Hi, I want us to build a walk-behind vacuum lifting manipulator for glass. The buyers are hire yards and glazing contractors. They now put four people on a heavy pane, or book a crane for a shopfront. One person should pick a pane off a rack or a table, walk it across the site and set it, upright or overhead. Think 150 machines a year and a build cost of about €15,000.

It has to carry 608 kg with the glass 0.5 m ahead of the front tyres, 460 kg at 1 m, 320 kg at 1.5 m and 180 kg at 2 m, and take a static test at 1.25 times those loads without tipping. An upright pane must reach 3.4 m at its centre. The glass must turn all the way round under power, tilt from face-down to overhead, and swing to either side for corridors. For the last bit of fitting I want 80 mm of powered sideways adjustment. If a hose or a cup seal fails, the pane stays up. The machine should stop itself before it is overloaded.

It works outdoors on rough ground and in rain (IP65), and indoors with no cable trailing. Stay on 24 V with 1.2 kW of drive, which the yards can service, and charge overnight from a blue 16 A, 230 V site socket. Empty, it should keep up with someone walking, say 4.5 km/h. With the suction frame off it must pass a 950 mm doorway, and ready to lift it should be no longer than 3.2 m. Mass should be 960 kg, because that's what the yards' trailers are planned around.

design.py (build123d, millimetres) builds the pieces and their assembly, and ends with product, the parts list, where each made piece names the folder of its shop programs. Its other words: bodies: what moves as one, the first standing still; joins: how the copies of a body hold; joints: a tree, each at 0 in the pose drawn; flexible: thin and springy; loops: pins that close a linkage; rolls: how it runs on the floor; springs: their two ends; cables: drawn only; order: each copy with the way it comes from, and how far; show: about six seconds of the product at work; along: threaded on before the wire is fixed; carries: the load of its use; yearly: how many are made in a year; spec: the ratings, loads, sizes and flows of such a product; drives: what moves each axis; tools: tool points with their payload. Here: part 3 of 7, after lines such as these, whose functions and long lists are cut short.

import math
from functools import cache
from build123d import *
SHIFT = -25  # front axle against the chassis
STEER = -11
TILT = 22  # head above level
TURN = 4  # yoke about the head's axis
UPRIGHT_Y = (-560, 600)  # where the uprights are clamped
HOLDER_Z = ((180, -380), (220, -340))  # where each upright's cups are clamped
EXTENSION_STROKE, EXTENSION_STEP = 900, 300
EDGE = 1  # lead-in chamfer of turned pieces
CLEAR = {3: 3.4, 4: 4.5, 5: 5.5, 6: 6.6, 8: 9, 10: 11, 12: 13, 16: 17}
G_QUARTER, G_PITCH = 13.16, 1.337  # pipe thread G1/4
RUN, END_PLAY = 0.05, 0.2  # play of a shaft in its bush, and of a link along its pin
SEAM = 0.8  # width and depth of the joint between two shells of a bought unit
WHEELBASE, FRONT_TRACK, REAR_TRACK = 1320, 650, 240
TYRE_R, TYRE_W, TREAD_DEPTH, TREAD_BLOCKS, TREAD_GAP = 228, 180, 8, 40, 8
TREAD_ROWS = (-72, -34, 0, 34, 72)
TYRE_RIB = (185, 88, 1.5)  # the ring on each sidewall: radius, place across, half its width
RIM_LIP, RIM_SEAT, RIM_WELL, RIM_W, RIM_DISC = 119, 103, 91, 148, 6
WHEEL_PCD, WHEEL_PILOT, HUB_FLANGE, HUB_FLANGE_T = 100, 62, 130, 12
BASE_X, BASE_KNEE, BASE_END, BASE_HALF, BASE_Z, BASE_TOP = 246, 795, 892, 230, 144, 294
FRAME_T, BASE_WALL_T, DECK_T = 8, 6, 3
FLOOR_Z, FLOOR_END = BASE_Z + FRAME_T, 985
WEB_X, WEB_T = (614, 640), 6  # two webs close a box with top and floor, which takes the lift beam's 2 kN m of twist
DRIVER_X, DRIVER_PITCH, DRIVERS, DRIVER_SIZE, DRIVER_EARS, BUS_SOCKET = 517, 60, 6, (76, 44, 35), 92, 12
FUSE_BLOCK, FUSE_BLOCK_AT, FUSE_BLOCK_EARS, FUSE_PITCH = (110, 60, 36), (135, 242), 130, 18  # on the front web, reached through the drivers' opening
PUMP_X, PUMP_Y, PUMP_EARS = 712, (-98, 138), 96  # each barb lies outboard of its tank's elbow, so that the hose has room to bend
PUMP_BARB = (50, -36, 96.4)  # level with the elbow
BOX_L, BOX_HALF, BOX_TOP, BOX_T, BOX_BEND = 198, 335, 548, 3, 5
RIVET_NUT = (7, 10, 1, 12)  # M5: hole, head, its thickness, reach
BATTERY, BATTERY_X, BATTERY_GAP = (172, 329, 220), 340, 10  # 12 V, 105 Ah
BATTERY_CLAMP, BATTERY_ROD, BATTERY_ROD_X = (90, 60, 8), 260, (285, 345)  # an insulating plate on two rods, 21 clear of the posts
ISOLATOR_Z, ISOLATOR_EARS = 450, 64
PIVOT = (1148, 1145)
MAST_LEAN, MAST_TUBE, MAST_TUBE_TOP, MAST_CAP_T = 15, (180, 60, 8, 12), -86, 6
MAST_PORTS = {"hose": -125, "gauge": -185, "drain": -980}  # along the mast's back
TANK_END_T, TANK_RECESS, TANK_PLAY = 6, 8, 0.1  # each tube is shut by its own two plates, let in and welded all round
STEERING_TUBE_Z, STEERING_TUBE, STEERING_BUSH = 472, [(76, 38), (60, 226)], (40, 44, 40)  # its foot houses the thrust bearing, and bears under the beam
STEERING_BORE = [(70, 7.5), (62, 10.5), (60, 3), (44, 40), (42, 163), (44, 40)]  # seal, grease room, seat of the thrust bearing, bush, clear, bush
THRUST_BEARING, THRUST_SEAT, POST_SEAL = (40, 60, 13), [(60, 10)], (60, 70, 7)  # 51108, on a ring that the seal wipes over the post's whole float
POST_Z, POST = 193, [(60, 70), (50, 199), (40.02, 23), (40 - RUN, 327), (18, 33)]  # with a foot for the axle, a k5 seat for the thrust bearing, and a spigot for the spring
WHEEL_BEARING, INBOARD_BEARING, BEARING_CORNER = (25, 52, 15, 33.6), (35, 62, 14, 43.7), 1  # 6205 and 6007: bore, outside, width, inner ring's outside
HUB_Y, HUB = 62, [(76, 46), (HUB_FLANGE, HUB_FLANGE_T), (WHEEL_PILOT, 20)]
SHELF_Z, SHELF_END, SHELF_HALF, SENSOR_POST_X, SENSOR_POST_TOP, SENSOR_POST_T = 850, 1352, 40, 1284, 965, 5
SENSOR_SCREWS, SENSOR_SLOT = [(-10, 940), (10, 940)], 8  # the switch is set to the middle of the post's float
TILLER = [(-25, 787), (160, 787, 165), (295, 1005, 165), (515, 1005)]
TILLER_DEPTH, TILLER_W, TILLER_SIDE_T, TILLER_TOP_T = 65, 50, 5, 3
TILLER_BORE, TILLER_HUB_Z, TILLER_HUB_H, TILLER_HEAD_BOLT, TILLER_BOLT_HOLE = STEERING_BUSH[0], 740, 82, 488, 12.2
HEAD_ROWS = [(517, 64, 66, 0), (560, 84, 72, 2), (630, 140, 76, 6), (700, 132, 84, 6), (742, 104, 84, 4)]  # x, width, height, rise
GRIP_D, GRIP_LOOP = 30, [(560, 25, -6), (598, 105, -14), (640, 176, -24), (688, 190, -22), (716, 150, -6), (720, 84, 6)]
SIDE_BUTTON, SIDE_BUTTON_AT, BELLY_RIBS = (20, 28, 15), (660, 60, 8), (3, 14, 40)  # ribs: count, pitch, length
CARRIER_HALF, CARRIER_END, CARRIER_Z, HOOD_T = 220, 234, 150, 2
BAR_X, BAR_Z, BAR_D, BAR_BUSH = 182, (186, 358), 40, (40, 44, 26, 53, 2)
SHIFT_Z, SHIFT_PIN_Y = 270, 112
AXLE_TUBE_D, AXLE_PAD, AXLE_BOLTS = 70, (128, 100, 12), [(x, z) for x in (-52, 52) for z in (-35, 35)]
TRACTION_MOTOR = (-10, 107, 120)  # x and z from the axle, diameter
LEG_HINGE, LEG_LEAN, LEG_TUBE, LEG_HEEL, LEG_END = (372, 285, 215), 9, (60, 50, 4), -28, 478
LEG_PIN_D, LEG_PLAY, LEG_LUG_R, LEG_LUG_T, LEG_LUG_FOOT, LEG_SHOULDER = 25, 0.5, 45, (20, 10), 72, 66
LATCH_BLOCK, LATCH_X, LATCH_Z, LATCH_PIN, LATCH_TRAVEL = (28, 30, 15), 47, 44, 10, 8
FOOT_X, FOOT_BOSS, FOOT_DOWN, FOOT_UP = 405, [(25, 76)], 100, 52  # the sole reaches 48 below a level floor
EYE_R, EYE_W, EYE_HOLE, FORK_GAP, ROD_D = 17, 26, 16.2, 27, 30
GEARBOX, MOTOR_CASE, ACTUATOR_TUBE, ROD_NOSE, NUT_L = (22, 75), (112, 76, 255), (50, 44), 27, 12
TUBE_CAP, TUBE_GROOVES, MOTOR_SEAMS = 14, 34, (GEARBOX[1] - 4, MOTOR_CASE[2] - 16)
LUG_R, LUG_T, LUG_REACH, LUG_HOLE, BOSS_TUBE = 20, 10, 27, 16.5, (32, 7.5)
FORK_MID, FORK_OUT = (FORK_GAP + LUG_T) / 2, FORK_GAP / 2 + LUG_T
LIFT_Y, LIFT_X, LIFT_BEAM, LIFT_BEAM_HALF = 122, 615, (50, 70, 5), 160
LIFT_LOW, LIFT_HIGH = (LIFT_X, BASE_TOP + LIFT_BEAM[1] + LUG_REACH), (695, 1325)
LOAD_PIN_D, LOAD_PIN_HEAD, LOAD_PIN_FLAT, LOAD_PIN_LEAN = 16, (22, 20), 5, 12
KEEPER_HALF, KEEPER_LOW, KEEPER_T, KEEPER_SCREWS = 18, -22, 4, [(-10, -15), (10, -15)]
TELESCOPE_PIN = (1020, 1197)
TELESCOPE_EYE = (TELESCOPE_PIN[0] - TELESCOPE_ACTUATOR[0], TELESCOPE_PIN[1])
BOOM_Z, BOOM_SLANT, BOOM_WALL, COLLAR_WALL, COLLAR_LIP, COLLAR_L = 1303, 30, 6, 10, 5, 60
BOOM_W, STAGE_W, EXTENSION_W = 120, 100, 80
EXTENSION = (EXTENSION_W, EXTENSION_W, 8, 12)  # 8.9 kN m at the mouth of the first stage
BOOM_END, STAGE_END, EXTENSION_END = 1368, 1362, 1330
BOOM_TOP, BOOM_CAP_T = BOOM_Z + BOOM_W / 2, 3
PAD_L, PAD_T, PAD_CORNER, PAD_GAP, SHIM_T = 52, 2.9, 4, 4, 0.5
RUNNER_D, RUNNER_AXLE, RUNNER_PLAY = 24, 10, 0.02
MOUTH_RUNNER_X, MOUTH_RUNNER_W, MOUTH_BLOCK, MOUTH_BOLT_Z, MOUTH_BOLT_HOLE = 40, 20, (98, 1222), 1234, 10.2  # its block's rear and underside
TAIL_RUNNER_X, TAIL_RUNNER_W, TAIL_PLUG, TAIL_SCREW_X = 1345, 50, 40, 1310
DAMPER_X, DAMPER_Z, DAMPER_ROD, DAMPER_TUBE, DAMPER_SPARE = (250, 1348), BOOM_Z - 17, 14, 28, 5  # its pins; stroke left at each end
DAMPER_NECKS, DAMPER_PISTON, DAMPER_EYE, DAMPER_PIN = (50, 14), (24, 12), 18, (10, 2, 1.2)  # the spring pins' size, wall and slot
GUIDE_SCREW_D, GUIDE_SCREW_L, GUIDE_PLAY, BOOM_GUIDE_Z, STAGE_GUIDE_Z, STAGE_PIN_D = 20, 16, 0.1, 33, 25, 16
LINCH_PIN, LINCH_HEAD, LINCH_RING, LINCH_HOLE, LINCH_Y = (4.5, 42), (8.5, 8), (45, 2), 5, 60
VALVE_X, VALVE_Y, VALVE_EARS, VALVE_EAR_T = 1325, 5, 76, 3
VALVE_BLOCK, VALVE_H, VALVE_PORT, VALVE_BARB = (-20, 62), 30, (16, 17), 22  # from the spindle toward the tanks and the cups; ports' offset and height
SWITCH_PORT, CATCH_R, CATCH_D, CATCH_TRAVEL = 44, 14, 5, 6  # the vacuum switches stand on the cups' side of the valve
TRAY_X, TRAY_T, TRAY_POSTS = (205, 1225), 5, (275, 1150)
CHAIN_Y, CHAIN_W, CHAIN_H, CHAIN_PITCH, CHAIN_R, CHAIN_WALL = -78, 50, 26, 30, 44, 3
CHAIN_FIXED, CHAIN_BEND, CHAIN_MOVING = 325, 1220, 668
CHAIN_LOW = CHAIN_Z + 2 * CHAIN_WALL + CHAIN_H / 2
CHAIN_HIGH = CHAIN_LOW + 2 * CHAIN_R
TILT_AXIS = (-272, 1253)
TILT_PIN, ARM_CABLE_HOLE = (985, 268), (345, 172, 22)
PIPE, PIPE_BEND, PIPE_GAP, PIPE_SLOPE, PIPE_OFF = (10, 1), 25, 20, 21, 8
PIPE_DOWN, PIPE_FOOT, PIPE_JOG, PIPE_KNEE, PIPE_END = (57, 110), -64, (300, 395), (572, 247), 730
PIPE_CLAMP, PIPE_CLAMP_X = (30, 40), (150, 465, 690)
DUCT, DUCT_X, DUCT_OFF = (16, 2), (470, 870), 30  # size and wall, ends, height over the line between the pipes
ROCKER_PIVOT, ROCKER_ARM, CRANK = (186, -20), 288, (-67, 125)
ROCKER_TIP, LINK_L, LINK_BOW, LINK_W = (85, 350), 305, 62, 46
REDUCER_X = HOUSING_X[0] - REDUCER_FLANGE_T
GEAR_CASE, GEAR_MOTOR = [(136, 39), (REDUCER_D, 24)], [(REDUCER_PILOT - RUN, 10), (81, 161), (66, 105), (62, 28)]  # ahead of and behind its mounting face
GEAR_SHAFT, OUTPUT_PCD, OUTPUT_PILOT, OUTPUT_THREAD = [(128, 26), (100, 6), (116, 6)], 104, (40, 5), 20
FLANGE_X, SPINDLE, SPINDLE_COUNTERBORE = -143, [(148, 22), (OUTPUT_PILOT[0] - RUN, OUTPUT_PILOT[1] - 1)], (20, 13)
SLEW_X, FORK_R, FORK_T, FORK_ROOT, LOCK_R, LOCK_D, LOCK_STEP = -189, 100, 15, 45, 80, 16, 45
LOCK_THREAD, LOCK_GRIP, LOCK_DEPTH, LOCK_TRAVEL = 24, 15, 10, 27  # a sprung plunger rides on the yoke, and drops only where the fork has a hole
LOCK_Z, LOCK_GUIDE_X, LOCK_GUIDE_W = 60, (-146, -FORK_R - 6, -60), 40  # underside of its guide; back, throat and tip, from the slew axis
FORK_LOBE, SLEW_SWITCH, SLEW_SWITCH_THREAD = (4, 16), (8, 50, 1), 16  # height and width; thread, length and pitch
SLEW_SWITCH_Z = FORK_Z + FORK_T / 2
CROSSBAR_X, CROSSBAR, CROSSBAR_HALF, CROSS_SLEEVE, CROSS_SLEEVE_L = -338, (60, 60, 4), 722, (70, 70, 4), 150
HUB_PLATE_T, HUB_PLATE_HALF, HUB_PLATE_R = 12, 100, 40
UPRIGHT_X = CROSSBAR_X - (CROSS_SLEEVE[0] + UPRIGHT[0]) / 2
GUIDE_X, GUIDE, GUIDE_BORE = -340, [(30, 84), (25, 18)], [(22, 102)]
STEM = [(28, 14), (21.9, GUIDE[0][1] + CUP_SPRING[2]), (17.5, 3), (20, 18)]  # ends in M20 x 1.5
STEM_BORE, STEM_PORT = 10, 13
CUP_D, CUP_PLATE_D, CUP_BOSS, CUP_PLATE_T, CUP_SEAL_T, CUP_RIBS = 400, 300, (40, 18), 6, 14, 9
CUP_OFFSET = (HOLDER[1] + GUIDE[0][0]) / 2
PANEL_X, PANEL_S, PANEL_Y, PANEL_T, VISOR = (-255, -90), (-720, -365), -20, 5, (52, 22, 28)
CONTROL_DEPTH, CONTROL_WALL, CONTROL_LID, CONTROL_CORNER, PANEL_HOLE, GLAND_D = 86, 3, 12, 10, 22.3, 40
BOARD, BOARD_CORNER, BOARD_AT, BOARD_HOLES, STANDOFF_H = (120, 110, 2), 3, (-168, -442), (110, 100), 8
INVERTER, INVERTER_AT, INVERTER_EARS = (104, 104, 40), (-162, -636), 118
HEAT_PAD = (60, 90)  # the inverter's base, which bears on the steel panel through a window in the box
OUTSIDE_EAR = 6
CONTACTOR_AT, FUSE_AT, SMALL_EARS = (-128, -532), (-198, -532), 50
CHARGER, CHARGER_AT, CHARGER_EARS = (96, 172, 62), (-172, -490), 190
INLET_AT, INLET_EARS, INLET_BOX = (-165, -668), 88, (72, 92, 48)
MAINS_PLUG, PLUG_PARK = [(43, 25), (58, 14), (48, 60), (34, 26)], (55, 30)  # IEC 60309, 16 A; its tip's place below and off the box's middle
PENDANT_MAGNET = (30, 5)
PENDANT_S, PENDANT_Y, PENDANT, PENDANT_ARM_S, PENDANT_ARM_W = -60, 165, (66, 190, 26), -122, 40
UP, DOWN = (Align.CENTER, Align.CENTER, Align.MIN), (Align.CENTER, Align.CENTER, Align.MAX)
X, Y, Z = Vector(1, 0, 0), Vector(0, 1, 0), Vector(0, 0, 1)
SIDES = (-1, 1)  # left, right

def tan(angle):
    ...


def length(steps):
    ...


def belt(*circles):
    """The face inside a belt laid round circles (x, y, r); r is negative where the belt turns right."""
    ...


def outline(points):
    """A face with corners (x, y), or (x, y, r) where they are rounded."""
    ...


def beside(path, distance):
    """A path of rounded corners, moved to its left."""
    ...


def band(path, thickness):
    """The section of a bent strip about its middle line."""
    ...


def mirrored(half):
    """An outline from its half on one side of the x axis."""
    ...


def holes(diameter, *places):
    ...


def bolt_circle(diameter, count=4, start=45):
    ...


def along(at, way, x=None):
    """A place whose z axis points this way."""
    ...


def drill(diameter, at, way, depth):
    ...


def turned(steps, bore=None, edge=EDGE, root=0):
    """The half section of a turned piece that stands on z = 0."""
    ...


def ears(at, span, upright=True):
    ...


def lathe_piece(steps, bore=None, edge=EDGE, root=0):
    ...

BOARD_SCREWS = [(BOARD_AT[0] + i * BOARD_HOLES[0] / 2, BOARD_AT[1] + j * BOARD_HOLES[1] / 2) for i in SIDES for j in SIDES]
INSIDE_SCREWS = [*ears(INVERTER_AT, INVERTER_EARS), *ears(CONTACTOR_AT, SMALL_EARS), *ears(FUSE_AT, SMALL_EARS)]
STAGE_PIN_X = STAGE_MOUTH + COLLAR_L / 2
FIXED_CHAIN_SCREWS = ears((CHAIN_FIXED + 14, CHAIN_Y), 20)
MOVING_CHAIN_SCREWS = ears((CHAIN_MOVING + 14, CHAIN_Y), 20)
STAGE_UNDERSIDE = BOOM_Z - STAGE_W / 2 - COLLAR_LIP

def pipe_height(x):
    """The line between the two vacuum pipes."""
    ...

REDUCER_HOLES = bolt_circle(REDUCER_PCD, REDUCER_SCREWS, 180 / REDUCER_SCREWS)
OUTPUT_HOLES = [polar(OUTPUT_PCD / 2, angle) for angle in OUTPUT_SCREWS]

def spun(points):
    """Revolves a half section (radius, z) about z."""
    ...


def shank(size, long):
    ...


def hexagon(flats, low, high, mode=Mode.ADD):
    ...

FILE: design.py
@cache
def inner_race(bore, _, wide, shoulder):
    with BuildPart() as race:
        spun([(bore / 2, 0, BEARING_CORNER), (shoulder / 2, 0), (shoulder / 2, wide), (bore / 2, wide, BEARING_CORNER)])
    return race.part


@cache
def outer_race(_, outside, wide, shoulder):
    """With its balls and seals."""
    lip, land = shoulder / 2 + RUN, outside / 2 - 4
    with BuildPart() as race:
        spun([(outside / 2, 0), (outside / 2, wide), (land, wide), (land, wide - 0.3), (lip, wide - 0.3), (lip, 0.3), (land, 0.3), (land, 0)])
    return race.part


@cache
def make_thrust_race():
    """The shaft washer with the ball cage on it."""
    bore, outside, high = THRUST_BEARING
    with BuildPart() as race:
        spun([(bore / 2, 0), (outside / 2 - 0.1, 0), (outside / 2 - 0.1, 4.5), (28.5, 4.5), (28.5, high - 4.5), (21.5, high - 4.5), (21.5, 4.5), (bore / 2, 4.5)])
    return race.part


# ======================================================================== bought units
@cache
def make_tyre():
    half, seat = TYRE_W / 2, RIM_W / 2
    grooves = [(a + b) / 2 for a, b in zip(TREAD_ROWS[:2], TREAD_ROWS[1:3])]
    flank = [(RIM_WELL, 30), (RIM_SEAT, 40), (RIM_SEAT, seat - 4), (RIM_LIP, seat), (RIM_LIP + 6, half - 7, 8), (160, half + 2, 120), (TYRE_R - 9, half - 7, 28)]
    for k, z in enumerate(grooves):
        outer, inner = TYRE_R - 2 + 2 * k, TYRE_R - TREAD_DEPTH
        flank += [(outer, 2.5 - z), (inner, 2.5 - z), (inner, -2.5 - z), (outer, -2.5 - z)]
    edges = [-half - 5, *grooves, *[-z for z in grooves[::-1]], half + 5]
    with BuildPart() as tyre:
        spun(mirrored(flank))
        with Locations(*[(0, 0, s * TYRE_RIB[1]) for s in SIDES]):
            Torus(TYRE_RIB[0], TYRE_RIB[2])
        for row, (low, high) in enumerate(zip(edges, edges[1:])):
            deep = TREAD_DEPTH + (12 if row in (0, len(TREAD_ROWS) - 1) else -0.5)
            with Locations((0, 0, (low + high) / 2)), PolarLocations(TYRE_R, TREAD_BLOCKS, (row % 2 + 1) * 180 / TREAD_BLOCKS):
                Box(2 * deep, TREAD_GAP, high - low, mode=Mode.SUBTRACT)
    return tyre.part


@cache
def make_rim():
    seat = RIM_W / 2
    bed = [(RIM_WELL, 30), (RIM_SEAT, 40), (RIM_SEAT, seat - 4), (RIM_LIP, seat), (RIM_LIP, seat + 7), (RIM_LIP - 4, seat + 7), (RIM_LIP - 6, seat + 2), (RIM_SEAT - 3, seat - 1.5, 3), (RIM_SEAT - 3, 42, 4), (RIM_WELL - 3, 32, 6)]
    dish = [(RIM_WELL - 3, 16, 6), (72, RIM_DISC, 8), (WHEEL_PILOT / 2 + 0.1, RIM_DISC), (WHEEL_PILOT / 2 + 0.1, 0), (RIM_WELL - 3, 0)]
    with BuildPart() as rim:
        spun([*bed, *dish, *[(r, -z, *f) for r, z, *f in bed[::-1]]])
        for x, y in bolt_circle(WHEEL_PCD):
            drill(CLEAR[12], (x, y, 0), Z, RIM_DISC)
        with Locations(along((RIM_WELL - 3, 0, 22), (-1, 0, 1.2))):  # valve
            Cylinder(4, 32, align=UP)
    return rim.part


AXLE_END = FRONT_TRACK / 2 - HUB_FLANGE_T - 3
HALF_SHAFT = [(40, 10), (30, 63), (HUB_FLANGE, HUB_FLANGE_T), (WHEEL_PILOT, 14)]

@cache
def make_transaxle():
    """Along z: axle tubes with their pads, gear case, motor and parking brake."""
    x, y, across = TRACTION_MOTOR
    pad = CARRIER_HALF - FRAME_T
    with BuildPart() as axle:
        Cylinder(AXLE_TUBE_D / 2, 2 * AXLE_END)
        extrude(belt((0, 0, 63), (x, y, across / 2 + 3)), 45, both=True)
        with Locations((x, y, 45)):
            Cylinder(across / 2, 120, align=UP)
        with Locations((x, y, -45)):
            Cylinder(50, 60, align=DOWN)
        for s in SIDES:
            with Locations((0, 0, s * (pad - AXLE_PAD[2] / 2))):
                Box(*AXLE_PAD)
            for u, v in AXLE_BOLTS:
                drill(10, (u, v, s * pad), -Z * s, AXLE_PAD[2])
            drill(30.1, (0, 0, s * AXLE_END), -Z * s, 60)
            drill(40.1, (0, 0, s * (AXLE_END - 59.9)), -Z * s, 10.2)
    return axle.part


@cache
def make_half_shaft():
    with BuildPart() as shaft:
        revolve(turned(HALF_SHAFT), Axis.Z)
        for x, y in bolt_circle(WHEEL_PCD):
            drill(12, (x, y, length(HALF_SHAFT[:2])), Z, HUB_FLANGE_T)
    return shaft.part


def seam(section, z):
    """The joint between two shells, round a section that lies at z = 0."""
    rim = section.outer_wire()
    extrude(Pos(0, 0, z) * Face(rim.offset_2d(SEAM), [rim.offset_2d(-SEAM)]), SEAM, dir=Z, mode=Mode.SUBTRACT)


@cache
def actuator_motor(eye=EYE_HOLE):
    """The rear pin lies along y, the rod points to +z, the motor lies at -x."""
    (low, high), (deep, wide, long), tube = GEARBOX, MOTOR_CASE, ACTUATOR_TUBE[0] / 2
    side = [(tube + 2, low, 4), (tube + 2, high), (-tube - 1, high), (-tube - 1, long, 4), (-deep, long, 10), (-deep, low + 32, 14), (32 - deep, low, 14)]
    plan = outline(mirrored([(tube + 3, wide / 2 - 10, 8), (-tube - 15, wide / 2 - 0.5, 60), (-deep + 0.5, wide / 2 - 2, 28)]))
    with BuildPart() as motor:
        extrude(Plane.XZ * outline(side), wide / 2, both=True)
        extrude(plan, long + 1, dir=Z, mode=Mode.INTERSECT)
        for z in MOTOR_SEAMS:
            seam(plan, z)
        with BuildSketch(Plane.XZ):
            r = EYE_R + (eye - EYE_HOLE) / 2
            add(belt((0, 0, r), (r, low, 0), (-r, low, 0)))
            holes(eye, (0, 0))
        extrude(amount=EYE_W / 2, both=True)
        with Locations((-tube - 22, 0, long)):  # keyed plug
            Cylinder(8, 12, align=UP)
    return motor.part


@cache
def actuator_tube(closed, stroke):
    start, end = GEARBOX[1], closed - ROD_NOSE
    with BuildPart() as tube:
        with BuildSketch(Plane.XY.offset(start)):
            RectangleRounded(*ACTUATOR_TUBE, 6)
            with GridLocations(TUBE_GROOVES, ACTUATOR_TUBE[1], 2, 2):  # sensor grooves
                Rectangle(3, 3, mode=Mode.SUBTRACT)
        extrude(amount=end - start - TUBE_CAP)
        with BuildSketch() as cap:
            RectangleRounded(*ACTUATOR_TUBE, 6)
        extrude(Pos(0, 0, end) * cap.sketch, TUBE_CAP, dir=-Z)
        chamfer(tube.edges().group_by(Axis.Z)[-1], 2 * EDGE)
        seam(cap.face(), end - TUBE_CAP)
        drill(ROD_D + 0.1, (0, 0, end), -Z, end - start - 5)
        drill(ROD_D + 6.1, (0, 0, start + 5), Z, stroke + NUT_L)
    return tube.part


@cache
def actuator_rod(closed, eye=EYE_HOLE, neck=32):
    """From its eye back to the screw's nut."""
    tail = GEARBOX[1] + 5 - closed
    with BuildPart() as rod:
        spun([(0, tail), (ROD_D / 2 + 3, tail), (ROD_D / 2 + 3, tail + NUT_L), (ROD_D / 2, tail + NUT_L), (ROD_D / 2, -neck), (0, -neck)])
        with BuildSketch(Plane.XZ):
            add(belt((0, 0, EYE_R + (eye - EYE_HOLE) / 2), (-7, -neck, 0), (7, -neck, 0)))
            holes(eye, (0, 0))
        extrude(amount=EYE_W / 2, both=True)
    return rod.part


@cache
def make_load_pin():
    """The lug's outer face lies at z = 0; it reads along x."""
    (head, high), slot = LOAD_PIN_HEAD, KEEPER_T + END_PLAY
    with BuildPart() as pin:
        revolve(Pos(0, 0, -2 * FORK_OUT - 2) * turned([(LOAD_PIN_D - RUN, 2 * FORK_OUT + 2 + slot), (head, high)]), Axis.Z)
        with Locations((-LOAD_PIN_FLAT, 0, slot)):
            Box(head, head, slot + END_PLAY, align=(Align.MAX, Align.CENTER, Align.MAX), mode=Mode.SUBTRACT)
    return pin.part


@cache
def make_slew_switch():
    """Its sensing face lies at z = 0."""
    with BuildPart() as switch:
        revolve(turned([SLEW_SWITCH[:2]], edge=EDGE / 2), Axis.Z)
    return switch.part


DAMPER_L = DAMPER_X[1] - DAMPER_X[0]
PISTON_AT = 3 * DAMPER_NECKS[1]  # from the rear pin, drawn in


def damper_eye(wide):
    """A cross tube that spans the stage in which it is pinned."""
    with Locations(along((0, 0, 0), Y)):
        Cylinder(DAMPER_EYE / 2, wide)
        Cylinder(DAMPER_PIN[0] / 2 + 0.1, wide, mode=Mode.SUBTRACT)


@cache
def make_damper_tube():
    """From its pin toward the rod."""
    (front, rear), (piston, long) = DAMPER_NECKS, DAMPER_PISTON
    with BuildPart() as tube:
        revolve(turned([(DAMPER_ROD, rear), (DAMPER_TUBE, DAMPER_L - rear - front)]), Axis.Z)
        drill(DAMPER_ROD + 0.1, (0, 0, PISTON_AT), Z, DAMPER_L)
        drill(piston + 0.1, (0, 0, PISTON_AT - DAMPER_SPARE), Z, EXTENSION_STROKE + 2 * DAMPER_SPARE + long)
        damper_eye(STAGE_W - 2 * BOOM_WALL - 1)
    return tube.part


@cache
def make_damper_rod():
    """From its pin to the piston."""
    with BuildPart() as rod:
        revolve(turned([(DAMPER_ROD, DAMPER_L - PISTON_AT - DAMPER_PISTON[1]), DAMPER_PISTON]), Axis.Z)
        damper_eye(EXTENSION_BORE - 1)
    return rod.part


@cache
def make_gear_motor():
    """Cycloidal stage, planetary stage, motor and brake; its mounting face lies at z = 0."""
    front = -length(GEAR_CASE)
    with BuildPart() as motor:
        revolve(Pos(0, 0, front) * turned(GEAR_CASE + GEAR_MOTOR), Axis.Z)
        z = FLANGE_X + SPINDLE[0][1] - REDUCER_X
        for across, long in GEAR_SHAFT:
            drill(across + 2 * RUN, (0, 0, z - RUN), Z, long + 2 * RUN)
            z += long
        for x, y in REDUCER_HOLES:
            drill(CLEAR[8], (x, y, 0), -Z, GEAR_CASE[1][1])
    return motor.part


@cache
def make_gear_shaft():
    with BuildPart() as shaft:
        revolve(turned(GEAR_SHAFT), Axis.Z)
        drill(OUTPUT_PILOT[0], (0, 0, 0), Z, OUTPUT_PILOT[1])
        for x, y in OUTPUT_HOLES:
            drill(12, (x, y, 0), Z, OUTPUT_THREAD)
    return shaft.part


@cache
def make_cup_plate():
    """From the boss's back toward the glass."""
    boss, deep = CUP_BOSS[0] / 2, CUP_BOSS[1] + CUP_PLATE_T
    with BuildPart() as plate:
        spun([(STEM[-1][0] / 2, 0), (boss, 0), (boss, CUP_BOSS[1]), (CUP_PLATE_D / 2, CUP_BOSS[1]), (CUP_PLATE_D / 2, deep), (STEM_BORE / 2, deep), (STEM_BORE / 2, deep - 2), (STEM[-1][0] / 2, deep - 2)])
    return plate.part


@cache
def make_cup_seal():
    back, r = CUP_BOSS[1] + CUP_PLATE_T, CUP_D / 2
    face = back + CUP_SEAL_T - 4
    ribs = [p for k in range(CUP_RIBS) for at in [r - 28 - 12 * k] for p in ((at + 3, face - 2), (at + 2, face), (at - 2, face), (at - 3, face - 2))]
    with BuildPart() as seal:
        spun([(7, back), (r - 22, back), (r, back + CUP_SEAL_T - 3), (r, back + CUP_SEAL_T), (r - 4, back + CUP_SEAL_T), (r - 18, face - 2), *ribs, (7, face - 2)])
        with Locations((0, 0, face - 2)), PolarLocations(44, 16):
            Box(50, 3, 2, align=UP)
    return seal.part


@cache
def make_hose_elbow():
    with BuildPart() as elbow:
        with Locations((0, 0, 2)):
            Box(14, 14, 14, align=UP)
        with Locations((0, 0, 2)):
            Cylinder(G_QUARTER / 2, 11, align=DOWN)
        with Locations(along((0, 0, 10), X)):
            Cylinder(4.5, 25, align=UP)
            with Locations((0, 0, 10)):  # the hose's ferrule
                Cylinder(7, 15, align=UP)
        drill(6, (0, 0, -9), Z, 22)
        drill(6, (0, 0, 10), X, 25)
    return elbow.part


@cache
def make_hose_coupling():
    with BuildPart() as coupling:
        spun([(PIPE[0] / 2, 0), (8, 0), (8, -14), (10, -14), (10, -38), (7, -40), (7, -48), (4.5, -48), (4.5, -51), (7, -51), (7, -68), (3, -68), (3, -12), (PIPE[0] / 2, -12)])
    return coupling.part


@cache
def make_hose_tee():
    with BuildPart() as tee:
        Box(20, 34, 16, align=UP)
        for at, way in (((10, -10, 8), X), ((-10, -10, 8), -X), ((0, -17, 8), -Y)):
            with Locations(along(at, way)):
                Cylinder(4.5, 14, align=UP)
                with Locations((0, 0, 2)):  # the hose's ferrule
                    Cylinder(7, 12, align=UP)
        drill(6, (-24, -10, 8), X, 48)
        drill(6, (0, -31, 8), Y, 21)
        drill(CLEAR[5], (0, 0, 0), Z, 16)
    return tee.part


@cache
def make_pipe_clamp():
    """One half of a twin clamp, DIN 3015."""
    with BuildPart() as clamp:
        Box(*PIPE_CLAMP, PIPE_OFF, align=DOWN)
        for s in SIDES:
            drill(PIPE[0], (-PIPE_CLAMP[0], s * PIPE_GAP / 2, 0), X, 2 * PIPE_CLAMP[0])
        drill(CLEAR[6], (0, 0, 0), -Z, PIPE_OFF)
    return clamp.part


DUCT_PATH = beside([(DUCT_X[0], pipe_height(DUCT_X[0])), (*PIPE_KNEE, DUCT_OFF), (DUCT_X[1], PIPE_KNEE[1])], DUCT_OFF)


@cache
def make_cable_duct():
    """Its back lies at z = 0."""
    size, wall = DUCT
    with BuildPart() as duct:
        extrude(band(DUCT_PATH, size), size)
        fillet(duct.faces().sort_by(Axis.Z)[-1].edges().filter_by(lambda edge: abs(edge.length - size) > 0.01), 2 * wall)
        extrude(Pos(0, 0, wall) * band(DUCT_PATH, size - 2 * wall), size - 2 * wall, mode=Mode.SUBTRACT)
    return duct.part


@cache
def make_vacuum_gauge():
    with BuildPart() as gauge:
        spun([(0, 34), (22, 34), (22, 36), (24.5, 36), (24.5, 10), (7, 8), (7, 0), (G_QUARTER / 2, 0), (G_QUARTER / 2, -11), (0, -11)])
    return gauge.part


@cache
def make_drain_plug():
    with BuildPart() as plug:
        hexagon(17, 0, 6)
        shank(G_QUARTER, 8)
    return plug.part


@cache
def make_vacuum_switch():
    with BuildPart() as switch:
        spun([(0, 38), (12, 38, 2), (12, 8), (9, 8), (9, 0), (G_QUARTER / 2, 0), (G_QUARTER / 2, -9), (0, -9)])
    return switch.part


def foot_plate(span, wide, thick, size):
    """Two ears along x, with holes for screws of this size."""
    with BuildSketch(mode=Mode.PRIVATE) as plate:
        SlotCenterToCenter(span, wide)
        holes(CLEAR[size], *ears((0, 0), span, False))
    extrude(plate.sketch, thick, dir=Z)


def case(w, d, high, radius, at=(0, 0)):
    extrude(Pos(*at) * outline([(i * w / 2, j * d / 2, radius) for i, j in ((-1, -1), (1, -1), (1, 1), (-1, 1))]), high, dir=Z)


VALVE_ENDS = (VALVE_BLOCK[0] - VALVE_BARB, VALVE_BLOCK[1] + VALVE_BARB)


@cache
def make_release_valve():
    """Two three-way ball valves on one spindle; the ports lie along y."""
    (rear, front), (offset, high) = VALVE_BLOCK, VALVE_PORT
    with BuildPart() as valve:
        foot_plate(VALVE_EARS, 16, VALVE_EAR_T, 5)
        case(58, front - rear, VALVE_H, 4, (0, (front + rear) / 2))
        for s in SIDES:
            with Locations(along((s * offset, VALVE_ENDS[0], high), Y)):
                Cylinder(7, VALVE_ENDS[1] - VALVE_ENDS[0], align=UP)
            drill(6, (s * offset, VALVE_ENDS[0], high), Y, VALVE_ENDS[1] - VALVE_ENDS[0])
            drill(G_QUARTER, (s * offset, SWITCH_PORT, VALVE_H), -Z, 11)
        drill(8.1, (0, 0, VALVE_H), -Z, 12)
        drill(12.1, (0, 0, 18.1), -Z, 4.2)
        drill(CATCH_D + 0.2, (0, -CATCH_R, VALVE_H), -Z, CATCH_TRAVEL)
    return valve.part


@cache
def make_valve_lever():
    with BuildPart() as lever:
        spun([(0, 14), (6, 14), (6, 18), (4, 18), (4, VALVE_H), (9, VALVE_H), (9, 42), (0, 42)])
        with Locations(along((0, 0, 37), -Y)):
            Cylinder(3.5, 90, align=UP)
        with Locations((0, -92, 37)):
            Sphere(11)
        with Locations((0, -CATCH_R, VALVE_H + 1)):  # houses the catch and its spring
            Cylinder(7.5, 16, align=UP)
        drill(CATCH_D + 0.1, (0, -CATCH_R, VALVE_H), Z, 17)
        drill(8.1, (0, -CATCH_R, 34), Z, CATCH_TRAVEL + 2)
    return lever.part


@cache
def make_valve_catch():
    """A sprung plunger locks the lever at suction: it is lifted first, and then the lever is turned."""
    r, tip = CATCH_D / 2, VALVE_H + 1 - CATCH_TRAVEL
    with BuildPart() as catch:
        spun([(0, tip), (r - 0.5, tip), (r, tip + 0.5), (r, 34), (4, 34), (4, 36), (r, 36), (r, 47), (5, 47), (5, 53), (9, 56), (9, 61, 2), (0, 61)])
    return catch.part


@cache
def make_vacuum_pump():
    with BuildPart() as pump:
        foot_plate(PUMP_EARS, 20, 6, 6)
        case(72, 64, 104, 10, (0, PUMP_BARB[1]))
        case(50, 70, 20, 4, (0, 10))
        with Locations(along((0, -4, 48), Y)):
            Cylinder(33, 86, align=UP)
        with Locations(along(PUMP_BARB, -X)):
            Cylinder(4.5, 16, align=UP)
    return pump.part


@cache
def make_motor_driver():
    with BuildPart() as driver:
        foot_plate(DRIVER_EARS, 12, 3, 4)
        case(*DRIVER_SIZE, 3)
        with Locations((0, 0, DRIVER_SIZE[2])), GridLocations(56, 1, 2, 1):  # plug sockets
            Box(12, 36, 8, align=UP)
        with Locations((0, 0, DRIVER_SIZE[2])), GridLocations(1, 2 * BUS_SOCKET, 1, 2):  # bus in and out
            Cylinder(5, 8, align=UP)
    return driver.part


@cache
def make_fuse_block():
    with BuildPart() as block:
        foot_plate(FUSE_BLOCK_EARS, 10, 3, 4)
        case(*FUSE_BLOCK, 5)
    return block.part


@cache
def make_battery():
    with BuildPart() as battery:
        case(*BATTERY, 6)
        with Locations((50, 0, BATTERY[2])), GridLocations(1, 250, 1, 2):
            Cylinder(9, 14, align=UP)
        for s in SIDES:
            drill(8, (50, s * 125, BATTERY[2] + 14), -Z, 14)
    return battery.part


@cache
def make_battery_fuse():
    with BuildPart() as fuse:
        case(22, 22, 12, 3)
        shank(8, 12)
    return fuse.part


@cache
def make_rivet_nut():
    """The collar that setting folds up behind the sheet is left off."""
    hole, head, thick, reach = RIVET_NUT
    with BuildPart() as part:
        spun([(2.8, thick), (head / 2, thick), (head / 2, 0), (hole / 2, 0), (hole / 2, -reach), (2.5, -reach), (2.5, -6.5), (2.8, -6.5)])
    return part.part


@cache
def make_isolator():
    with BuildPart() as switch:
        foot_plate(ISOLATOR_EARS, 18, 5, 5)
        spun([(0, 0), (23, 0), (23, 18), (10, 20), (10, 40), (5, 40), (5, 52), (0, 52)])
        with Locations((0, 8, 50)):
            Box(8, 52, 16, align=UP)
    return switch.part


@cache
def make_overload_switch():
    """Its plunger points to -y; the steering post holds it pressed in and its contacts closed, so that a broken lead reads as an overload."""
    tip, reach = POST_Z + length(POST) - SENSOR_SCREWS[0][1], WHEELBASE - SENSOR_POST_X
    with BuildPart() as switch:
        case(32, 66, reach + 12, 3, (0, -12))
        with Locations(along((0, -45, reach), -Y)):
            Cylinder(10, 22, align=UP)
            Cylinder(5, -tip - 45, align=UP)
        for y, _ in SENSOR_SCREWS:
            drill(CLEAR[4], (y, 0, 0), Z, reach + 12)
            drill(8, (y, 0, 20), Z, reach)
    return switch.part


PANEL_MID = (sum(PANEL_X) / 2, sum(PANEL_S) / 2)
PANEL_SIZE = (PANEL_X[1] - PANEL_X[0] - 4, PANEL_S[1] - PANEL_S[0])
CONTROL_X, CONTROL_Y = PANEL_MID[0] - PANEL_SIZE[0] / 2, PANEL_Y + 52
LID_SCREWS = [(PANEL_MID[0] + i * (PANEL_SIZE[0] / 2 - 8), PANEL_MID[1] + j * (PANEL_SIZE[1] / 2 - 8)) for i in SIDES for j in SIDES]
STOP_AT = ((-150, CONTROL_Y, PANEL_S[1]), Z)
KEY_AT, METER_AT = ((CONTROL_X, CONTROL_Y, -405), -X), ((CONTROL_X, CONTROL_Y, -665), -X)
LAMP_AT = [((CONTROL_X, CONTROL_Y + s * 16, -530), -X) for s in SIDES]
GLAND_AT = [((x, CONTROL_Y + 8, PANEL_S[0]), -Z) for x in (-206, -142)]
PANEL_PLANE = Plane(origin=(0, PANEL_Y, 0), x_dir=X, z_dir=-Y)


def box_outline(inset):
    return Pos(*PANEL_MID) * outline([(i * (PANEL_SIZE[0] / 2 - inset), j * (PANEL_SIZE[1] / 2 - inset), CONTROL_CORNER - inset) for i, j in ((-1, -1), (1, -1), (1, 1), (-1, 1))])


@cache
def make_control_box():
    with BuildPart() as box:
        extrude(PANEL_PLANE * box_outline(0), CONTROL_DEPTH, dir=Y)
        extrude(PANEL_PLANE.offset(-CONTROL_WALL) * box_outline(CONTROL_WALL), CONTROL_DEPTH, dir=Y, mode=Mode.SUBTRACT)
        for x, s in LID_SCREWS:
            with Locations(along((x, PANEL_Y + 1, s), Y)):
                Cylinder(6, CONTROL_DEPTH - 1, align=UP)
            drill(4, (x, PANEL_Y + CONTROL_DEPTH, s), -Y, 12)
        for size, places in ((3, BOARD_SCREWS), (4, INSIDE_SCREWS)):
            for x, s in places:
                drill(CLEAR[size], (x, PANEL_Y, s), Y, CONTROL_WALL)
        for at, way in (STOP_AT, KEY_AT, METER_AT, *LAMP_AT):
            drill(PANEL_HOLE, at, -way, CONTROL_WALL)
        for at, way in GLAND_AT:
            drill(GLAND_D + 0.3, at, -way, CONTROL_WALL)
        with Locations((INVERTER_AT[0], PANEL_Y, INVERTER_AT[1])):
            Box(HEAT_PAD[0] + 1, 3 * CONTROL_WALL, HEAT_PAD[1] + 1, mode=Mode.SUBTRACT)
    return box.part


@cache
def make_control_lid():
    rim = PANEL_PLANE.offset(-CONTROL_DEPTH)
    with BuildPart() as lid:
        extrude(rim * box_outline(0), CONTROL_LID, dir=Y)
        fillet(lid.faces().sort_by(Axis.Y)[-1].edges(), 2)
        extrude(rim * Pos(*PANEL_MID) * Face.make_rect(PANEL_SIZE[0] - 32, PANEL_SIZE[1] - 32), CONTROL_LID - CONTROL_WALL, dir=Y, mode=Mode.SUBTRACT)
        for x, s in LID_SCREWS:
            drill(CLEAR[4], (x, PANEL_Y + CONTROL_DEPTH, s), Y, CONTROL_LID)
    return lid.part


def panel_device(head, deep):
    """A device for a 22.3 panel hole: its head's half section, and its body behind the panel."""
    spun([(0, -deep), (10, -deep), (10, -13), (11, -13), (11, 0), *head, (0, head[-1][1])])


@cache
def make_stop_button():
    with BuildPart() as button:
        panel_device([(15, 0), (15, 11), (9, 11), (9, 20), (20, 20), (20, 34, 4), (12, 39)], 44)
    return button.part


@cache
def make_key_switch():
    with BuildPart() as switch:
        panel_device([(15, 0), (15, 9), (9.5, 9), (9.5, 18)], 40)
        with Locations((0, 0, 18)):
            Box(20, 2.5, 28, align=UP)
    return switch.part


@cache
def make_warning_lamp():
    with BuildPart() as lamp:
        panel_device([(14, 0), (14, 12, 4)], 28)
    return lamp.part


@cache
def make_battery_meter():
    with BuildPart() as meter:
        panel_device([(27, 0), (27, 8, 2)], 28)
    return meter.part


@cache
def make_cable_gland():
    with BuildPart() as gland:
        hexagon(46, 0, 8)
        spun([(14, -11), (GLAND_D / 2, -11), (GLAND_D / 2, 12), (24, 12), (24, 34, 8), (14, 34)])
        drill(28, (0, 0, -11), Z, 45)
    return gland.part


@cache
def make_standoff():
    with BuildPart() as standoff:
        hexagon(5.5, 0, STANDOFF_H)
        shank(3, 7)
        drill(3, (0, 0, STANDOFF_H), -Z, 6)
    return standoff.part


@cache
def make_inverter():
    with BuildPart() as inverter:
        foot_plate(INVERTER_EARS, 12, 3, 4)
        case(*INVERTER, 6)
        Box(*HEAT_PAD[::-1], CONTROL_WALL, align=DOWN)
        with Locations((-30, 0, INVERTER[2])), GridLocations(1, 18, 1, 5):  # B+, B-, U, V, W
            Cylinder(6, 8, align=UP)
    return inverter.part


@cache
def make_contactor():
    with BuildPart() as contactor:
        foot_plate(SMALL_EARS, 10, 3, 4)
        case(38, 48, 56, 4)
        with Locations((0, 0, 56)), GridLocations(1, 26, 1, 2):
            Cylinder(4, 10, align=UP)
    return contactor.part


@cache
def make_fuse_holder():
    with BuildPart() as holder:
        foot_plate(SMALL_EARS, 10, 3, 4)
        case(36, 44, 30, 4)
    return holder.part


@cache
def make_charger():
    with BuildPart() as charger:
        foot_plate(CHARGER_EARS, 22, OUTSIDE_EAR, 4)
        case(CHARGER[1], CHARGER[0], CHARGER[2], 14)
        fillet(charger.faces().sort_by(Axis.Z)[-1].edges(), 10)
        with Locations((0, 0, CHARGER[2])), GridLocations(1, 12, 1, 5):
            Box(CHARGER[1] - 50, 3, 3, mode=Mode.SUBTRACT)
    return charger.part


PLUG_AXIS = along((0, -PLUG_PARK[0], PLUG_PARK[1]), -Y, X)


@cache
def make_mains_box():
    """The plug is parked in a blind socket under the box; it is drawn out on its lead, and mated in the hand."""
    shroud, deep = MAINS_PLUG[0]
    with BuildPart() as box:
        foot_plate(INLET_EARS, 14, OUTSIDE_EAR, 4)
        case(*INLET_BOX, 10)
        with Locations(PLUG_AXIS):
            with Locations((0, 0, deep)):
                Cylinder(27, 70, align=DOWN)
            Cylinder(shroud / 2 + 0.25, deep, align=UP, mode=Mode.SUBTRACT)
    return box.part


@cache
def make_mains_plug():
    return lathe_piece(MAINS_PLUG, edge=2 * EDGE)


@cache
def make_pendant():
    with BuildPart() as pendant:
        case(*PENDANT, 10)
        with Locations((0, 0, PENDANT[2])), GridLocations(28, 28, 2, 6):
            Cylinder(9, 2, align=UP)
        drill(PENDANT_MAGNET[0], (0, 0, 0), Z, PENDANT_MAGNET[1])
    return pendant.part


@cache
def make_pendant_stop():
    with BuildPart() as button:
        spun([(0, 0), (8, 0), (8, 7), (12.5, 7), (12.5, 16, 4), (0, 16)])
    return button.part


@cache
def make_pendant_magnet():
    with BuildPart() as magnet:
        Cylinder(PENDANT_MAGNET[0] / 2, PENDANT_MAGNET[1], align=UP)
    return magnet.part


@cache
def make_battery_rod():
    with BuildPart() as rod:
        shank(8, BATTERY_ROD)
    return rod.part


@cache
def make_tiller_head():
    with BuildPart() as head:
        for x, wide, high, rise in HEAD_ROWS:
            with BuildSketch(Plane.YZ.offset(x)), Locations((0, rise)):
                RectangleRounded(wide, high, 0.3 * min(wide, high))
        loft()
        with Locations((HEAD_ROWS[0][0] + 1, 0, 0)):  # its tongue lies between the tiller's sides
            Box(56, TILLER_W, 48, align=(Align.MAX, Align.CENTER, Align.CENTER))
        drill(CLEAR[12], (TILLER_HEAD_BOLT, -TILLER_W, 0), Y, 2 * TILLER_W)
        for s in SIDES:
            loop = Edge.make_spline([Vector(x, s * y, z) for x, y, z in GRIP_LOOP], [Vector(0.45, s, -0.1), -Y * s])
            sweep(Plane(origin=loop @ 0, z_dir=loop % 0) * Face(Wire.make_circle(GRIP_D / 2)), loop)
            x, y, z = GRIP_LOOP[-1]
            with Locations(along((x, s * (y + 2), z), -Y * s)):  # the throttle's spindle
                Cylinder(9, 40, align=UP)
        for seat in both(Location(), *SIDE_BUTTON_AT):
            with BuildSketch(seat):
                RectangleRounded(SIDE_BUTTON[0] + 1, SIDE_BUTTON[1] + 1, 6.5)
            extrude(amount=2 * SIDE_BUTTON[2], mode=Mode.SUBTRACT)
    return head.part


@cache
def make_side_button():
    with BuildPart() as button:
        with BuildSketch():
            RectangleRounded(*SIDE_BUTTON[:2], 6)
        extrude(amount=SIDE_BUTTON[2])
        fillet(button.faces().sort_by(Axis.Z)[-1].edges(), 2)
    return button.part


@cache
def make_throttle():
    with BuildPart() as butterfly:
        with BuildSketch():
            add(belt((0, 0, 26), (44, 16, 7)))
            add(belt((0, 0, 26), (-30, 32, 7)))
            holes(18, (0, 0))
        extrude(amount=6, both=True)
    return butterfly.part


@cache
def make_belly_button():
    x, wide, high, rise = HEAD_ROWS[-1]
    with BuildPart() as button:
        for out, less in ((0, 6), (24, 12), (38, 34)):
            with BuildSketch(Plane.YZ.offset(x + out)), Locations((0, rise)):
                RectangleRounded(wide - less, high - less, 18)
        loft()
        count, pitch, long = BELLY_RIBS
        with BuildSketch(Plane.YZ.offset(x + out)), Locations((0, rise)), GridLocations(1, pitch, 1, count):
            SlotOverall(long, 4)
        extrude(amount=1.5)
    return button.part


@cache
def make_latch_body():
    with BuildPart() as body:
        hexagon(19, 0, 8)
        shank(16, LATCH_BLOCK[2])
        drill(LATCH_PIN + 0.1, (0, 0, -LATCH_BLOCK[2]), Z, LATCH_BLOCK[2] + 8)
        drill(13.1, (0, 0, -10), Z, LATCH_TRAVEL + 3)
    return body.part


@cache
def make_latch_pin():
    r, tip = LATCH_PIN / 2, LEG_LUG_R - LATCH_TRAVEL + 1 - LATCH_X - LATCH_BLOCK[2]
    with BuildPart() as pin:
        spun([(0, tip), (r - 1, tip), (r, tip + 1), (r, -10), (6.5, -10), (6.5, -7), (r, -7), (r, 8), (8, 8), (8, 20), (12.5, 24), (12.5, 32, 3), (0, 32)])
    return pin.part


@cache
def make_slew_lock_body():
    with BuildPart() as body:
        hexagon(27, 0, 10)
        Cylinder(LOCK_THREAD / 2, LOCK_TRAVEL, align=UP)
        shank(LOCK_THREAD, LOCK_GRIP)
        drill(LOCK_D + 0.1, (0, 0, -LOCK_GRIP), Z, LOCK_GRIP + LOCK_TRAVEL)
        drill(19.1, (0, 0, -10), Z, LOCK_TRAVEL + 3)
    return body.part


@cache
def make_slew_lock_pin():
    r, tip, knob = LOCK_D / 2, CROSSBAR[1] / 2 + HUB_PLATE_T - LOCK_DEPTH - LOCK_Z - LOCK_GRIP, LOCK_TRAVEL
    with BuildPart() as pin:
        spun([(0, tip), (r - 1, tip), (r, tip + 1), (r, -10), (9.5, -10), (9.5, -7), (r, -7), (r, knob), (11, knob), (11, knob + 12), (16.5, knob + 17), (16.5, knob + 27, 4), (0, knob + 27)])
    return pin.part


@cache
def make_levelling_foot():
    low, high = -FOOT_UP - length(FOOT_BOSS) / 2, length(FOOT_BOSS) / 2 + FOOT_DOWN + 22
    with BuildPart() as foot:
        spun([(0, low - 10), (40, low - 10), (40, low - 5), (13, low), (8, low), (8, high - 1), (7, high), (0, high)])
    return foot.part


MOUTH_RUNNER = (MOUTH_RUNNER_X, BOOM_Z - EXTENSION_W / 2 - RUNNER_D / 2 - RUNNER_PLAY)
TAIL_RUNNER = (TAIL_RUNNER_X, BOOM_Z + STAGE_W / 2 - BOOM_WALL - RUNNER_D / 2 - RUNNER_PLAY)
EXTENSION_BORE = EXTENSION_W - 2 * EXTENSION[2]


def runner_seat(at, wide, block):
    """Clears a roller and its axle out of a block; the disc springs behind the axle stay undrawn."""
    with Locations(at):
        Cylinder(RUNNER_D / 2 + 1, wide + 2 * END_PLAY, mode=Mode.SUBTRACT)
        Cylinder((RUNNER_AXLE + RUN) / 2, block, mode=Mode.SUBTRACT)


@cache
def runner(wide, block):
    with BuildPart() as roller:
        Cylinder(RUNNER_D / 2, wide)
        chamfer(roller.edges().filter_by(GeomType.CIRCLE), EDGE / 2)
        Cylinder(RUNNER_AXLE / 2, block)
    return roller.part


@cache
def make_mouth_block():
    (x, z), (rear, low), wide = MOUTH_RUNNER, MOUTH_BLOCK, FORK_GAP - END_PLAY
    with BuildPart() as block:
        with BuildSketch():
            add(outline([(x - 10, z + 9, 6), (x - 10, low + 12, 8), (x + 10, low, 8), (rear, low, 3), (rear, STAGE_UNDERSIDE), (x + 11, STAGE_UNDERSIDE), (x + 9, z + 9, 6)]))
            holes(MOUTH_BOLT_HOLE, (TELESCOPE_EYE[0], MOUTH_BOLT_Z))
        extrude(amount=wide / 2, both=True)
        runner_seat(MOUTH_RUNNER, MOUTH_RUNNER_W, wide)
    return block.part

@cache
def make_tail_block():
    (x, z), wide = TAIL_RUNNER, EXTENSION_BORE - 1
    with BuildPart() as block:
        with Locations((EXTENSION_END, BOOM_Z)):
            Box(TAIL_PLUG, EXTENSION_BORE - 2 * END_PLAY, EXTENSION_BORE - 2 * END_PLAY, align=(Align.MAX, Align.CENTER, Align.CENTER))
        chamfer(block.edges().filter_by(Axis.X), 4)
        extrude(outline([(EXTENSION_END, BOOM_Z - 8), (x + 11, BOOM_Z + 6, 10), (x + 11, z + 9, 9), (EXTENSION_END, z + 9)]), wide / 2, both=True)
        runner_seat(TAIL_RUNNER, TAIL_RUNNER_W, wide)
        with BuildSketch(Plane.YZ.offset(EXTENSION_END)), Locations((DAMPER_Z - DAMPER_TUBE, 0)):  # its shank straddles the damper
            SlotCenterToCenter(2 * DAMPER_TUBE, DAMPER_TUBE + 2)
        extrude(amount=TAIL_PLUG, both=True, mode=Mode.SUBTRACT)
        for s in SIDES:
            drill(6, (TAIL_SCREW_X, BOOM_Z, s * EXTENSION_BORE / 2), -Z * s, 12)
    return block.part


@cache
def make_chain_lower_run():
    """The links are drawn as one open-topped run."""
    long = TRAY_X[1] - CHAIN_FIXED
    with BuildPart() as run:
        with BuildSketch(Plane.XZ):
            with Locations((CHAIN_FIXED + long / 2, CHAIN_H / 2)):
                Rectangle(long, CHAIN_H)
            with Locations(*[(x, CHAIN_H) for x in range(CHAIN_FIXED + CHAIN_PITCH, TRAY_X[1], CHAIN_PITCH)]):
                Rectangle(7, 7, rotation=45, mode=Mode.SUBTRACT)
            holes(6, *[(x + CHAIN_PITCH / 2, CHAIN_H / 2) for x in range(CHAIN_FIXED, TRAY_X[1], CHAIN_PITCH)])
        extrude(amount=CHAIN_W / 2, both=True)
        with Locations((CHAIN_FIXED + long / 2, 0, CHAIN_WALL)):
            Box(long, CHAIN_W - 2 * CHAIN_WALL, CHAIN_H, align=UP, mode=Mode.SUBTRACT)
        for x, y in FIXED_CHAIN_SCREWS:
            drill(CLEAR[5], (x, y - CHAIN_Y, 0), Z, CHAIN_WALL)
    return run.part


@cache
def make_chain_upper_run():
    """The loop and the upper run, which travel with the nose, drawn as one."""
    half, outer, inner, middle = CHAIN_W / 2 - CHAIN_WALL - 0.5, CHAIN_R + CHAIN_H / 2, CHAIN_R - CHAIN_H / 2, CHAIN_LOW + CHAIN_R
    hook = lambda a, b: belt((CHAIN_BEND - 10, middle - a, 0), (CHAIN_BEND, middle, a), (CHAIN_MOVING, middle + a, 0), (CHAIN_MOVING, middle + b, 0), (CHAIN_BEND, middle, -b), (CHAIN_BEND - 10, middle - b, 0))
    joints = [Pos(x, CHAIN_HIGH) for x in range(CHAIN_BEND, CHAIN_MOVING + CHAIN_PITCH, -CHAIN_PITCH)] + [Pos(CHAIN_BEND, middle) * Rot(0, 0, -a) * Pos(0, CHAIN_R) for a in range(36, 180, 36)]
    with BuildPart() as run:
        extrude(Plane.XZ * hook(outer, inner), half, both=True)
        extrude(Plane.XZ * hook(outer - 2.5, inner + 2.5), half - CHAIN_WALL, both=True, mode=Mode.SUBTRACT)
        with BuildSketch(Plane.XZ):
            with Locations(*joints), GridLocations(1, CHAIN_H, 1, 2):  # gaps between the links' cross bars
                Rectangle(7, 7, rotation=45)
        extrude(amount=half, both=True, mode=Mode.SUBTRACT)
        with Locations((CHAIN_MOVING, 0, CHAIN_HIGH)):  # the end link is open above its screws
            Box(2 * 26, 2 * (half - CHAIN_WALL), CHAIN_H, align=UP, mode=Mode.SUBTRACT)
        for x, y in MOVING_CHAIN_SCREWS:
            drill(CLEAR[5], (x, y - CHAIN_Y, CHAIN_HIGH - CHAIN_H / 2), Z, CHAIN_WALL)
    return run.part


# ======================================================================== where the copies stand
def side(y):
    """For a plate that is drawn as seen from the left."""
    return Pos(0, y, 0) * Rot(90, 0, 0)


def across(x):
    """For a plate that is drawn as seen from behind."""
    return Location(Plane.YZ.offset(x))


def both(frame, x, y, z, way=1):
    """A place on each side, with its z axis pointing outward (or inward)."""
    return [frame * along((x, s * y, z), Y * s * way, X) for s in SIDES]


def point(frame, x=0, y=0, z=0):
    return (frame * Pos(x, y, z)).position


def heading(frame, way=Z):
    return point(frame, *way) - frame.position


def aimed(a, b, motor):
    """The frames of an actuator's case and rod, pinned at a and b."""
    way = (b - a).normalized()
    x = way * motor.dot(way) - motor
    return along(a, way, x), along(b, way, x)


GROUND = Location()
CARRIER = Pos(0, SHIFT, 0)
MAST = Pos(PIVOT[0], 0, PIVOT[1]) * Rot(0, MAST_LEAN, 0)
STEERING = Pos(WHEELBASE, 0, 0) * Rot(0, 0, STEER)
TILLER_HEAD = STEERING * Pos(0, 0, TILLER[-1][1])
BOOM = along((0, 0, BOOM_Z), X, Z)
NOSE = Pos(TILT_AXIS[0], 0, TILT_AXIS[1])
HEAD = NOSE * Rot(0, TILT, 0)
YOKE = HEAD * Rot(TURN, 0, 0)
FRONT_WHEELS, REAR_WHEELS = both(CARRIER, 0, FRONT_TRACK / 2, TYRE_R), both(STEERING, 0, REAR_TRACK / 2, TYRE_R)
REAR_HUBS = [wheel * Pos(0, 0, -length(HUB[:2])) for wheel in REAR_WHEELS]
LEGS = [Pos(LEG_HINGE[0], s * LEG_HINGE[1], LEG_HINGE[2]) * Rot(-s * LEG_LEAN, 0, 0) for s in SIDES]
ROLLERS = [leg * Pos(LEG_END, 0, 0) * Rot(0, -LEG_LEAN, 0) * along((0, 0, 0), X, Z) for leg in LEGS]
FEET = [leg * Pos(FOOT_X, 0, 0) * Rot(0, -LEG_LEAN, 0) for leg in LEGS]
LATCHES = [leg * along((LATCH_X + LATCH_BLOCK[2], 0, LATCH_Z), X, Z) for leg in LEGS]
UPRIGHTS = [YOKE * Pos(UPRIGHT_X, y, 0) for y in UPRIGHT_Y]
CROSS_SLEEVES = [YOKE * along((CROSSBAR_X, y, 0), Y, X) for y in UPRIGHT_Y]
HOLDERS = [upright * Pos(0, 0, z) for upright, pair in zip(UPRIGHTS, HOLDER_Z) for z in pair]
GUIDES = [holder * along((GUIDE_X - UPRIGHT_X, s * CUP_OFFSET, 0), -X, Z) for holder, s in zip(HOLDERS, (-1, -1, 1, 1))]
VALVE = along((VALVE_X, VALVE_Y, BOOM_TOP), Z, Y)
PENDANT_BACK = MAST * along((MAST_TUBE[1] + FRAME_T / 2 + 2, PENDANT_Y, PENDANT_S), X, Y)
SLEW_PLUNGER = YOKE * Pos(SLEW_X - LOCK_R, 0, LOCK_Z + LOCK_GRIP)

# The four-bar: the links tie the head's crank to the rockers.
crank, rocker_pivot = point(HEAD, CRANK[0], 0, CRANK[1]), point(NOSE, ROCKER_PIVOT[0], 0, ROCKER_PIVOT[1])
span = crank - rocker_pivot
opening = math.acos((span.length**2 + ROCKER_ARM**2 - LINK_L**2) / (2 * span.length * ROCKER_ARM))
ROCKERS = Pos(rocker_pivot) * Rot(0, math.degrees(math.atan2(span.X, span.Z) + opening), 0)
knuckle = point(ROCKERS, 0, 0, ROCKER_ARM)
LINKS = Pos(crank) * Rot(0, -math.degrees(math.atan2(knuckle.Z - crank.Z, knuckle.X - crank.X)), 0)

LIFTS = [aimed(Vector(LIFT_LOW[0], s * LIFT_Y, LIFT_LOW[1]), Vector(LIFT_HIGH[0], s * LIFT_Y, LIFT_HIGH[1]), -X) for s in SIDES]
TELESCOPE = aimed(Vector(TELESCOPE_PIN[0], 0, TELESCOPE_PIN[1]), Vector(TELESCOPE_EYE[0], 0, TELESCOPE_EYE[1]), -Z)
TILTER = aimed(point(NOSE, TILT_PIN[0], 0, TILT_PIN[1]), point(ROCKERS, ROCKER_TIP[0], 0, ROCKER_TIP[1]), Z)
SHIFTER = aimed(Vector(BAR_X, SHIFT_PIN_Y, SHIFT_Z), point(CARRIER, BAR_X, FRAME_T + LUG_REACH - CARRIER_HALF, SHIFT_Z), -X)

BATTERY_TOP = BASE_TOP + BOX_T + BATTERY[2]
BOX_BACK = BASE_X + BOX_L
WEB_FACE = WEB_X[0] - WEB_T / 2
BUSH_Z = STEERING_TUBE_Z + length(STEERING_BORE[:3])
LOAD_PINS = [along((LIFT_LOW[0], s * (LIFT_Y + FORK_OUT), LIFT_LOW[1]), Y * s, (tan(LOAD_PIN_LEAN), 0, 1)) for s in SIDES]
LINCH = along((STAGE_PIN_X, LINCH_Y, BOOM_Z + STAGE_PIN_D / 2), Z, X)
LINCH_HINGE = LINCH * Pos(0, 0, LINCH_HEAD[1] / 2)
SLEW_SENSOR = YOKE * along((SLEW_X + LOCK_GUIDE_X[1], 0, SLEW_SWITCH_Z), -X, Y)
TANK_FOOT_Z = FLOOR_Z + TANK_RECESS + TANK_END_T / 2
SPRING_SEAT = Pos(WHEELBASE, 0, POST_Z + length(POST[:-1]))
ROTATOR = lambda frame, x, way=1: frame * along((x, 0, 0), X * way, Z)
INSIDE = lambda at, z=0, x=Z: MAST * along((at[0], PANEL_Y + CONTROL_WALL + z, at[1]), Y, x)
OUTSIDE = lambda at, z=0, x=Z: MAST * along((at[0], PANEL_Y - PANEL_T - z, at[1]), -Y, x)
MAST_BACK = lambda port: [MAST * along((MAST_TUBE[0] / 2, s * MAST_TUBE[1] / 2, MAST_PORTS[port]), X, Z) for s in SIDES]
PAD_AT = lambda pads: [BOOM * along(seat + way * shims * SHIM_T, way, Z) for seat, way, shims in pads]
SHIM_AT = lambda pads: [BOOM * along(seat + way * (k + 0.5) * SHIM_T, way, Z) for seat, way, shims in pads for k in range(shims)]
